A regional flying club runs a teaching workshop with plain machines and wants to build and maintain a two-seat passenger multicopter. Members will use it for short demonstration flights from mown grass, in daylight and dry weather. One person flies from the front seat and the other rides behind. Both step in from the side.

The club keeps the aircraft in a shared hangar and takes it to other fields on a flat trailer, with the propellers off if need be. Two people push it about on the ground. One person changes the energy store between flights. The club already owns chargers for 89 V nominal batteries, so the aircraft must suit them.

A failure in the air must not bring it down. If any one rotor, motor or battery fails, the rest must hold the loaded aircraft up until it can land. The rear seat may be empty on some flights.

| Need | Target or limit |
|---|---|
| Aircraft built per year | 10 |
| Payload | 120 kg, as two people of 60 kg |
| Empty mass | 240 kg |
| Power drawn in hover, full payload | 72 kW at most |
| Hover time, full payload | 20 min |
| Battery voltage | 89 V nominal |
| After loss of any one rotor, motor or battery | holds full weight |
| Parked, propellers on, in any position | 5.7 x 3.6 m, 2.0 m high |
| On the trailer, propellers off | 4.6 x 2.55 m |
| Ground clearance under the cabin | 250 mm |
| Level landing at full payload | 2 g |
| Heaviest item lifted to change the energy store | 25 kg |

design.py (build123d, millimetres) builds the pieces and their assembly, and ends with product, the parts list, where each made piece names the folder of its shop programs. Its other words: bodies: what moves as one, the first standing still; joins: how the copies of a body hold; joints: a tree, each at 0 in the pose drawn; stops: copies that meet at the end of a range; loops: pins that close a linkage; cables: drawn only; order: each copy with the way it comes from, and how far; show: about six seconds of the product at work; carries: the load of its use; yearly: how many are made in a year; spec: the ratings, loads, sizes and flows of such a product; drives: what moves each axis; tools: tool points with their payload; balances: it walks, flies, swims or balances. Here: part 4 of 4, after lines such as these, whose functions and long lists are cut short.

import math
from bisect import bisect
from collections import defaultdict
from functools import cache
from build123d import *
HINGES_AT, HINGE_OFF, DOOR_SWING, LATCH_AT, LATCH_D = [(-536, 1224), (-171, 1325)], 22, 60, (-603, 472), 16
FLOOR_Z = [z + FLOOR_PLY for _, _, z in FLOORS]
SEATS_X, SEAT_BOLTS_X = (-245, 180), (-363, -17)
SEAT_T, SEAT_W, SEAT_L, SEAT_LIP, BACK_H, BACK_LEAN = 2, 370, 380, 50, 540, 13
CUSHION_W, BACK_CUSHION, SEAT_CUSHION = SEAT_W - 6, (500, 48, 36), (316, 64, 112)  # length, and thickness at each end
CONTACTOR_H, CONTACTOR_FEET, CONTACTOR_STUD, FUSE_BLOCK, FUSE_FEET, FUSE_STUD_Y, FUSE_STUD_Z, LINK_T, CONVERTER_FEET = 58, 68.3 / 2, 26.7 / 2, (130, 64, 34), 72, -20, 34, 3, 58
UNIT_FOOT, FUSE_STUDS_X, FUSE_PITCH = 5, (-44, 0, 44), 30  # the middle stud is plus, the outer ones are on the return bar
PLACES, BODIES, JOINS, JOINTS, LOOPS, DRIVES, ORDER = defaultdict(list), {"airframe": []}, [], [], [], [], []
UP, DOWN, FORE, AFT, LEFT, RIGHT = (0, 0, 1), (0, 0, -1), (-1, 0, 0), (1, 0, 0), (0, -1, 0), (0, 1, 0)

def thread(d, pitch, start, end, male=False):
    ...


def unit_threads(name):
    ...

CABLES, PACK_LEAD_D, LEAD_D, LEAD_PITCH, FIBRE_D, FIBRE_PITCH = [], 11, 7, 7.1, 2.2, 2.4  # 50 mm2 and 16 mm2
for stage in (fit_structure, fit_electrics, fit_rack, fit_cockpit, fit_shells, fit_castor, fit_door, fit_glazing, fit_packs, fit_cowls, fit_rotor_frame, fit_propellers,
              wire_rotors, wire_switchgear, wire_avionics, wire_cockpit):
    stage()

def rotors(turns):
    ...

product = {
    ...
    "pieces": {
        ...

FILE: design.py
        "Key switch": {"bought": "key switch 22 mm, 24 V 10 A", "material": "zinc", "finish": "chrome", "grams": 60, "threads": [thread(22, 1.5, (0, 0, 0), (0, 0, -16), True)]},
        "Panel nut": {"bought": "panel nut M22x1.5", "material": "PA6", "finish": "black plastic", "grams": 2, "threads": [thread(22, 1.5, (0, 0, 0), (0, 0, 5))]},
        "Stick box": {"folder": "stick_box", "material": "PA12", "finish": "#b01c22 paint"},
        "Joystick base": {"bought": "self-centring three-axis Hall joystick with thumb wheel, 12 V, fibre link", "material": "PA6", "finish": "black plastic", "grams": 300},
        "Joystick grip": {"bought": "self-centring three-axis Hall joystick with thumb wheel, 12 V, fibre link", "material": "PA6", "finish": "black plastic", "grams": 170},
        "Foot rest": {"folder": "foot_rest", "material": "aluminium 5052-H32", "finish": "aluminium"},
        "Left bracket": {"folder": "left_bracket", "material": "aluminium 5052-H32", "finish": "aluminium"},
        "Right bracket": {"folder": "right_bracket", "material": "aluminium 5052-H32", "finish": "aluminium"},
        "Tray": {"folder": "tray", "material": "aluminium 5052-H32", "finish": "aluminium"},
        "Pack case": {"folder": "pack_case", "material": "aluminium 5052-H32", "finish": "aluminium"},
        "Pack end": {"folder": "pack_end", "material": "PA12", "finish": "black plastic"},
        "Cell module": {"bought": "lithium-polymer module 24S 89 V 56 Ah, with protection, thermistors, fuse, precharge and socket", "material": "lithium cells", "finish": "#2a4f9c plastic", "grams": 22000},
        "Pack plug": {"bought": "floating blind-mate plug, two poles, 400 A 150 V, finger-proof", "material": "PA6", "finish": "black plastic", "grams": 110},
        "Gate": {"folder": "gate", "material": "aluminium 5052-H32", "finish": "aluminium"},
        "Guide pin": {"folder": "guide_pin", "material": "aluminium 7075-T6", "finish": "aluminium"},
        "Clinch nut M6": {"bought": "CLINCH M6"},
        "Stud M5x16": {"bought": "STUD M5x16"},
        "Washer M4": {"bought": "ISO7089 M4"},
        "Washer M6": {"bought": "large washer ISO 7093 M6", "material": "stainless steel 304", "finish": "stainless steel", "grams": 3},
        "Power panel": {"folder": "power_panel", "material": "aluminium 5052-H32", "finish": "aluminium"},
        "Contactor": {"bought": "sealed contactor 500 A, 12 V 2 W coil", "material": "PA6", "finish": "black plastic", "grams": 430, "threads": [thread(8, 1.25, (0, y, CONTACTOR_H), (0, y, CONTACTOR_H + 15), True) for y in (-CONTACTOR_STUD, CONTACTOR_STUD)]},
        "Fuse block": {"bought": "fuse block 4 x 125 A 125 V, with return bar", "material": "PA6", "finish": "black plastic", "grams": 300, "threads": [thread(8, 1.25, (x, FUSE_STUD_Y, FUSE_STUD_Z), (x, FUSE_STUD_Y, FUSE_STUD_Z + 15), True) for x in FUSE_STUDS_X]},
        "Link": {"folder": "link", "material": "copper", "finish": "copper"},
        "Converter": {"bought": "isolated converter 60-120 V to 13 V 100 W, fused, with output diode", "material": "aluminium", "finish": "aluminium", "grams": 210},
        "Shelf": {"folder": "shelf", "material": "aluminium 5052-H32", "finish": "aluminium"},
        "Raft": {"folder": "raft", "material": "aluminium 5052-H32", "finish": "aluminium"},
        "Flight computer": {"bought": "flight computer with 24-port optical hub and GPS, 12 V 15 W", "material": "aluminium", "finish": "black anodised aluminium", "grams": 520, "threads": unit_threads("Flight computer")},
        "Modem": {"bought": "4G LTE modem, 12 V 4 W", "material": "aluminium", "finish": "aluminium", "grams": 110, "threads": unit_threads("Modem")},
        "ADS-B receiver": {"bought": "ADS-B receiver, 12 V 1 W", "material": "aluminium", "finish": "#2a4f9c paint", "grams": 50, "threads": unit_threads("ADS-B receiver")},
        "Backup battery": {"bought": "lithium backup battery 12 V 2.2 Ah with protection, thermistor and charger", "material": "aluminium", "finish": "#2a4f9c plastic", "grams": 190, "threads": unit_threads("Backup battery")},
        "Bobbin": {"bought": "rubber bobbin 15 x 15, M4 both ends", "material": "rubber", "finish": "black rubber", "grams": 6, "threads": [thread(4, 0.7, (0, 0, 0), (0, 0, 7)), thread(4, 0.7, (0, 0, 15), (0, 0, 8))]},
        "Stabiliser": {"folder": "stabiliser", "material": "FR4", "finish": "green"},
        "Supply board": {"folder": "supply_board", "material": "FR4", "finish": "green"},
        "Stand-off": {"bought": "STANDOFF M3x8"},
        "Tapping screw 3.5x13": {"bought": "TAPPING 3.5x13"},
        "Tapping screw 4.2x13": {"bought": "TAPPING 4.2x13"},
        "Button screw M4x6": {"bought": "ISO7380 M4x6"},
        "Button screw M4x8": {"bought": "ISO7380 M4x8"},
        "Button screw M4x10": {"bought": "ISO7380 M4x10"},
        "Button screw M4x12": {"bought": "ISO7380 M4x12"},
        "Button screw M4x16": {"bought": "ISO7380 M4x16"},
        "Button screw M5x10": {"bought": "ISO7380 M5x10"},
        "Button screw M6x10": {"bought": "ISO7380 M6x10"},
        "Button screw M6x12": {"bought": "ISO7380 M6x12"},
        "Button screw M6x16": {"bought": "ISO7380 M6x16"},
        "Button screw M6x20": {"bought": "ISO7380 M6x20"},
        "Button screw M6x25": {"bought": "ISO7380 M6x25"},
        "Button screw M6x30": {"bought": "ISO7380 M6x30"},
        "Nut M5": {"bought": "ISO7040 M5"},
        "Nut M6": {"bought": "ISO7040 M6"},
        "Nut M8": {"bought": "ISO7040 M8"},
        "Nut M10": {"bought": "ISO7040 M10"},
        "Nut M16": {"bought": "ISO7040 M16"},
        "Screw M3x6": {"bought": "ISO4762 M3x6"},
        "Screw M3x10": {"bought": "ISO4762 M3x10"},
        "Screw M6x16": {"bought": "ISO4762 M6x16"},
        "Screw M6x20": {"bought": "ISO4762 M6x20"},
        "Screw M6x50": {"bought": "ISO4762 M6x50"},
        "Screw M6x90": {"bought": "ISO4762 M6x90"},
        "Screw M8x60": {"bought": "ISO4762 M8x60"},
        "Screw M8x80": {"bought": "ISO4762 M8x80"},
        "Screw M8x120": {"bought": "ISO4762 M8x120"},
        "Screw M10x30": {"bought": "ISO4762 M10x30"},
        "Screw M10x50": {"bought": "ISO4762 M10x50"},
        "Screw M10x100": {"bought": "ISO4762 M10x100"},
        "Screw M10x120": {"bought": "ISO4762 M10x120"},
    },
    "bodies": BODIES,
    "joins": JOINS,
    "joints": JOINTS,
    "loops": LOOPS,
    "stops": [{"joint": "door", "at": DOOR_SWING, "between": ["Rear stay rod-1", "Rear stay tube-1"]},
              *({"joint": "latch", "at": at, "between": ["Latch handle-1", "Latch body-1"]} for at in (0, 90))],
    "drives": DRIVES,
    "tools": [{"on": seat, "at": [x - SEAT_L / 2, 0, z + SEAT_CUSHION[1]], "payload_kg": 60} for seat, x, z in zip(("Seat-2", "Seat-1"), SEATS_X, FLOOR_Z)],
    "carries": [{"on": ["Seat-1", "Seat-2"], "newtons": 1200}],
    # 89 V rails, four: each from its own 56 Ah pack over a blind-mate plug, 50 mm2 leads, a 500 A contactor and a copper link to a block of four 125 A fuses; 200 A in hover, 400 A at peak.
    #   Each fuse feeds one controller over two 16 mm2 leads (50 A, 100 A at peak); three phase leads and a thermistor's pair go on to its motor. Neither pole is joined to the airframe.
    #   The controller makes its own 12 V and 3.3 V, takes speed from back-EMF, and is commanded over a duplex fibre from the flight computer. The motors have no brakes.
    # 13 V rail, 7.5 A: two converters on the lower packs and the backup battery meet on the supply board, where the key switches a MOSFET. Fused outputs go to the flight computer (1.3 A),
    #   modem, ADS-B receiver, four stabilisers, and the cockpit's two screens, joystick and four lamps (2.8 A). Stabilisers, screens and joystick each have a fibre to the computer.
    # Stop loop, 0.7 A: the switched 13 V through the stop button to the four contactor coils; key or button cuts all drives.
    # Aerials: GPS to the flight computer, the whip to modem and ADS-B receiver.
    "cables": CABLES,
    # The order leaves the cables out: they are pulled through mast, arms and tubes before the drives go on
    # The hinge pads, clevises and keeper are bonded with the door held shut in its opening, which takes up the scatter of the formed skins; here they go on beforehand
    "order": ORDER,
    "show": [{"move": {"latch": 90}, "seconds": 0.4}, {"move": {"door": DOOR_SWING - 5}, "seconds": 0.9}, {"move": {"door": 0}, "seconds": 0.9}, {"move": {"latch": 0}, "seconds": 0.3},
             {"move": rotors(1.2), "seconds": 1}, {"move": {**rotors(4.1), "stick.tilt": 12}, "seconds": 1.5, "steady": True}, {"move": {**rotors(7), "stick.tilt": 0}, "seconds": 1.5, "steady": True}],
    "spec": {"grams": 240000, "size": [None, None, 1790], "volts": 89, "watts": 72000,
             "loads": [{"on": f"Spinner-{k + 1}", "newtons": thrust, "way": list(UP)} for k, thrust in enumerate((450, 255))]},  # one pod at top speed; all eight lift 575 kgf
}
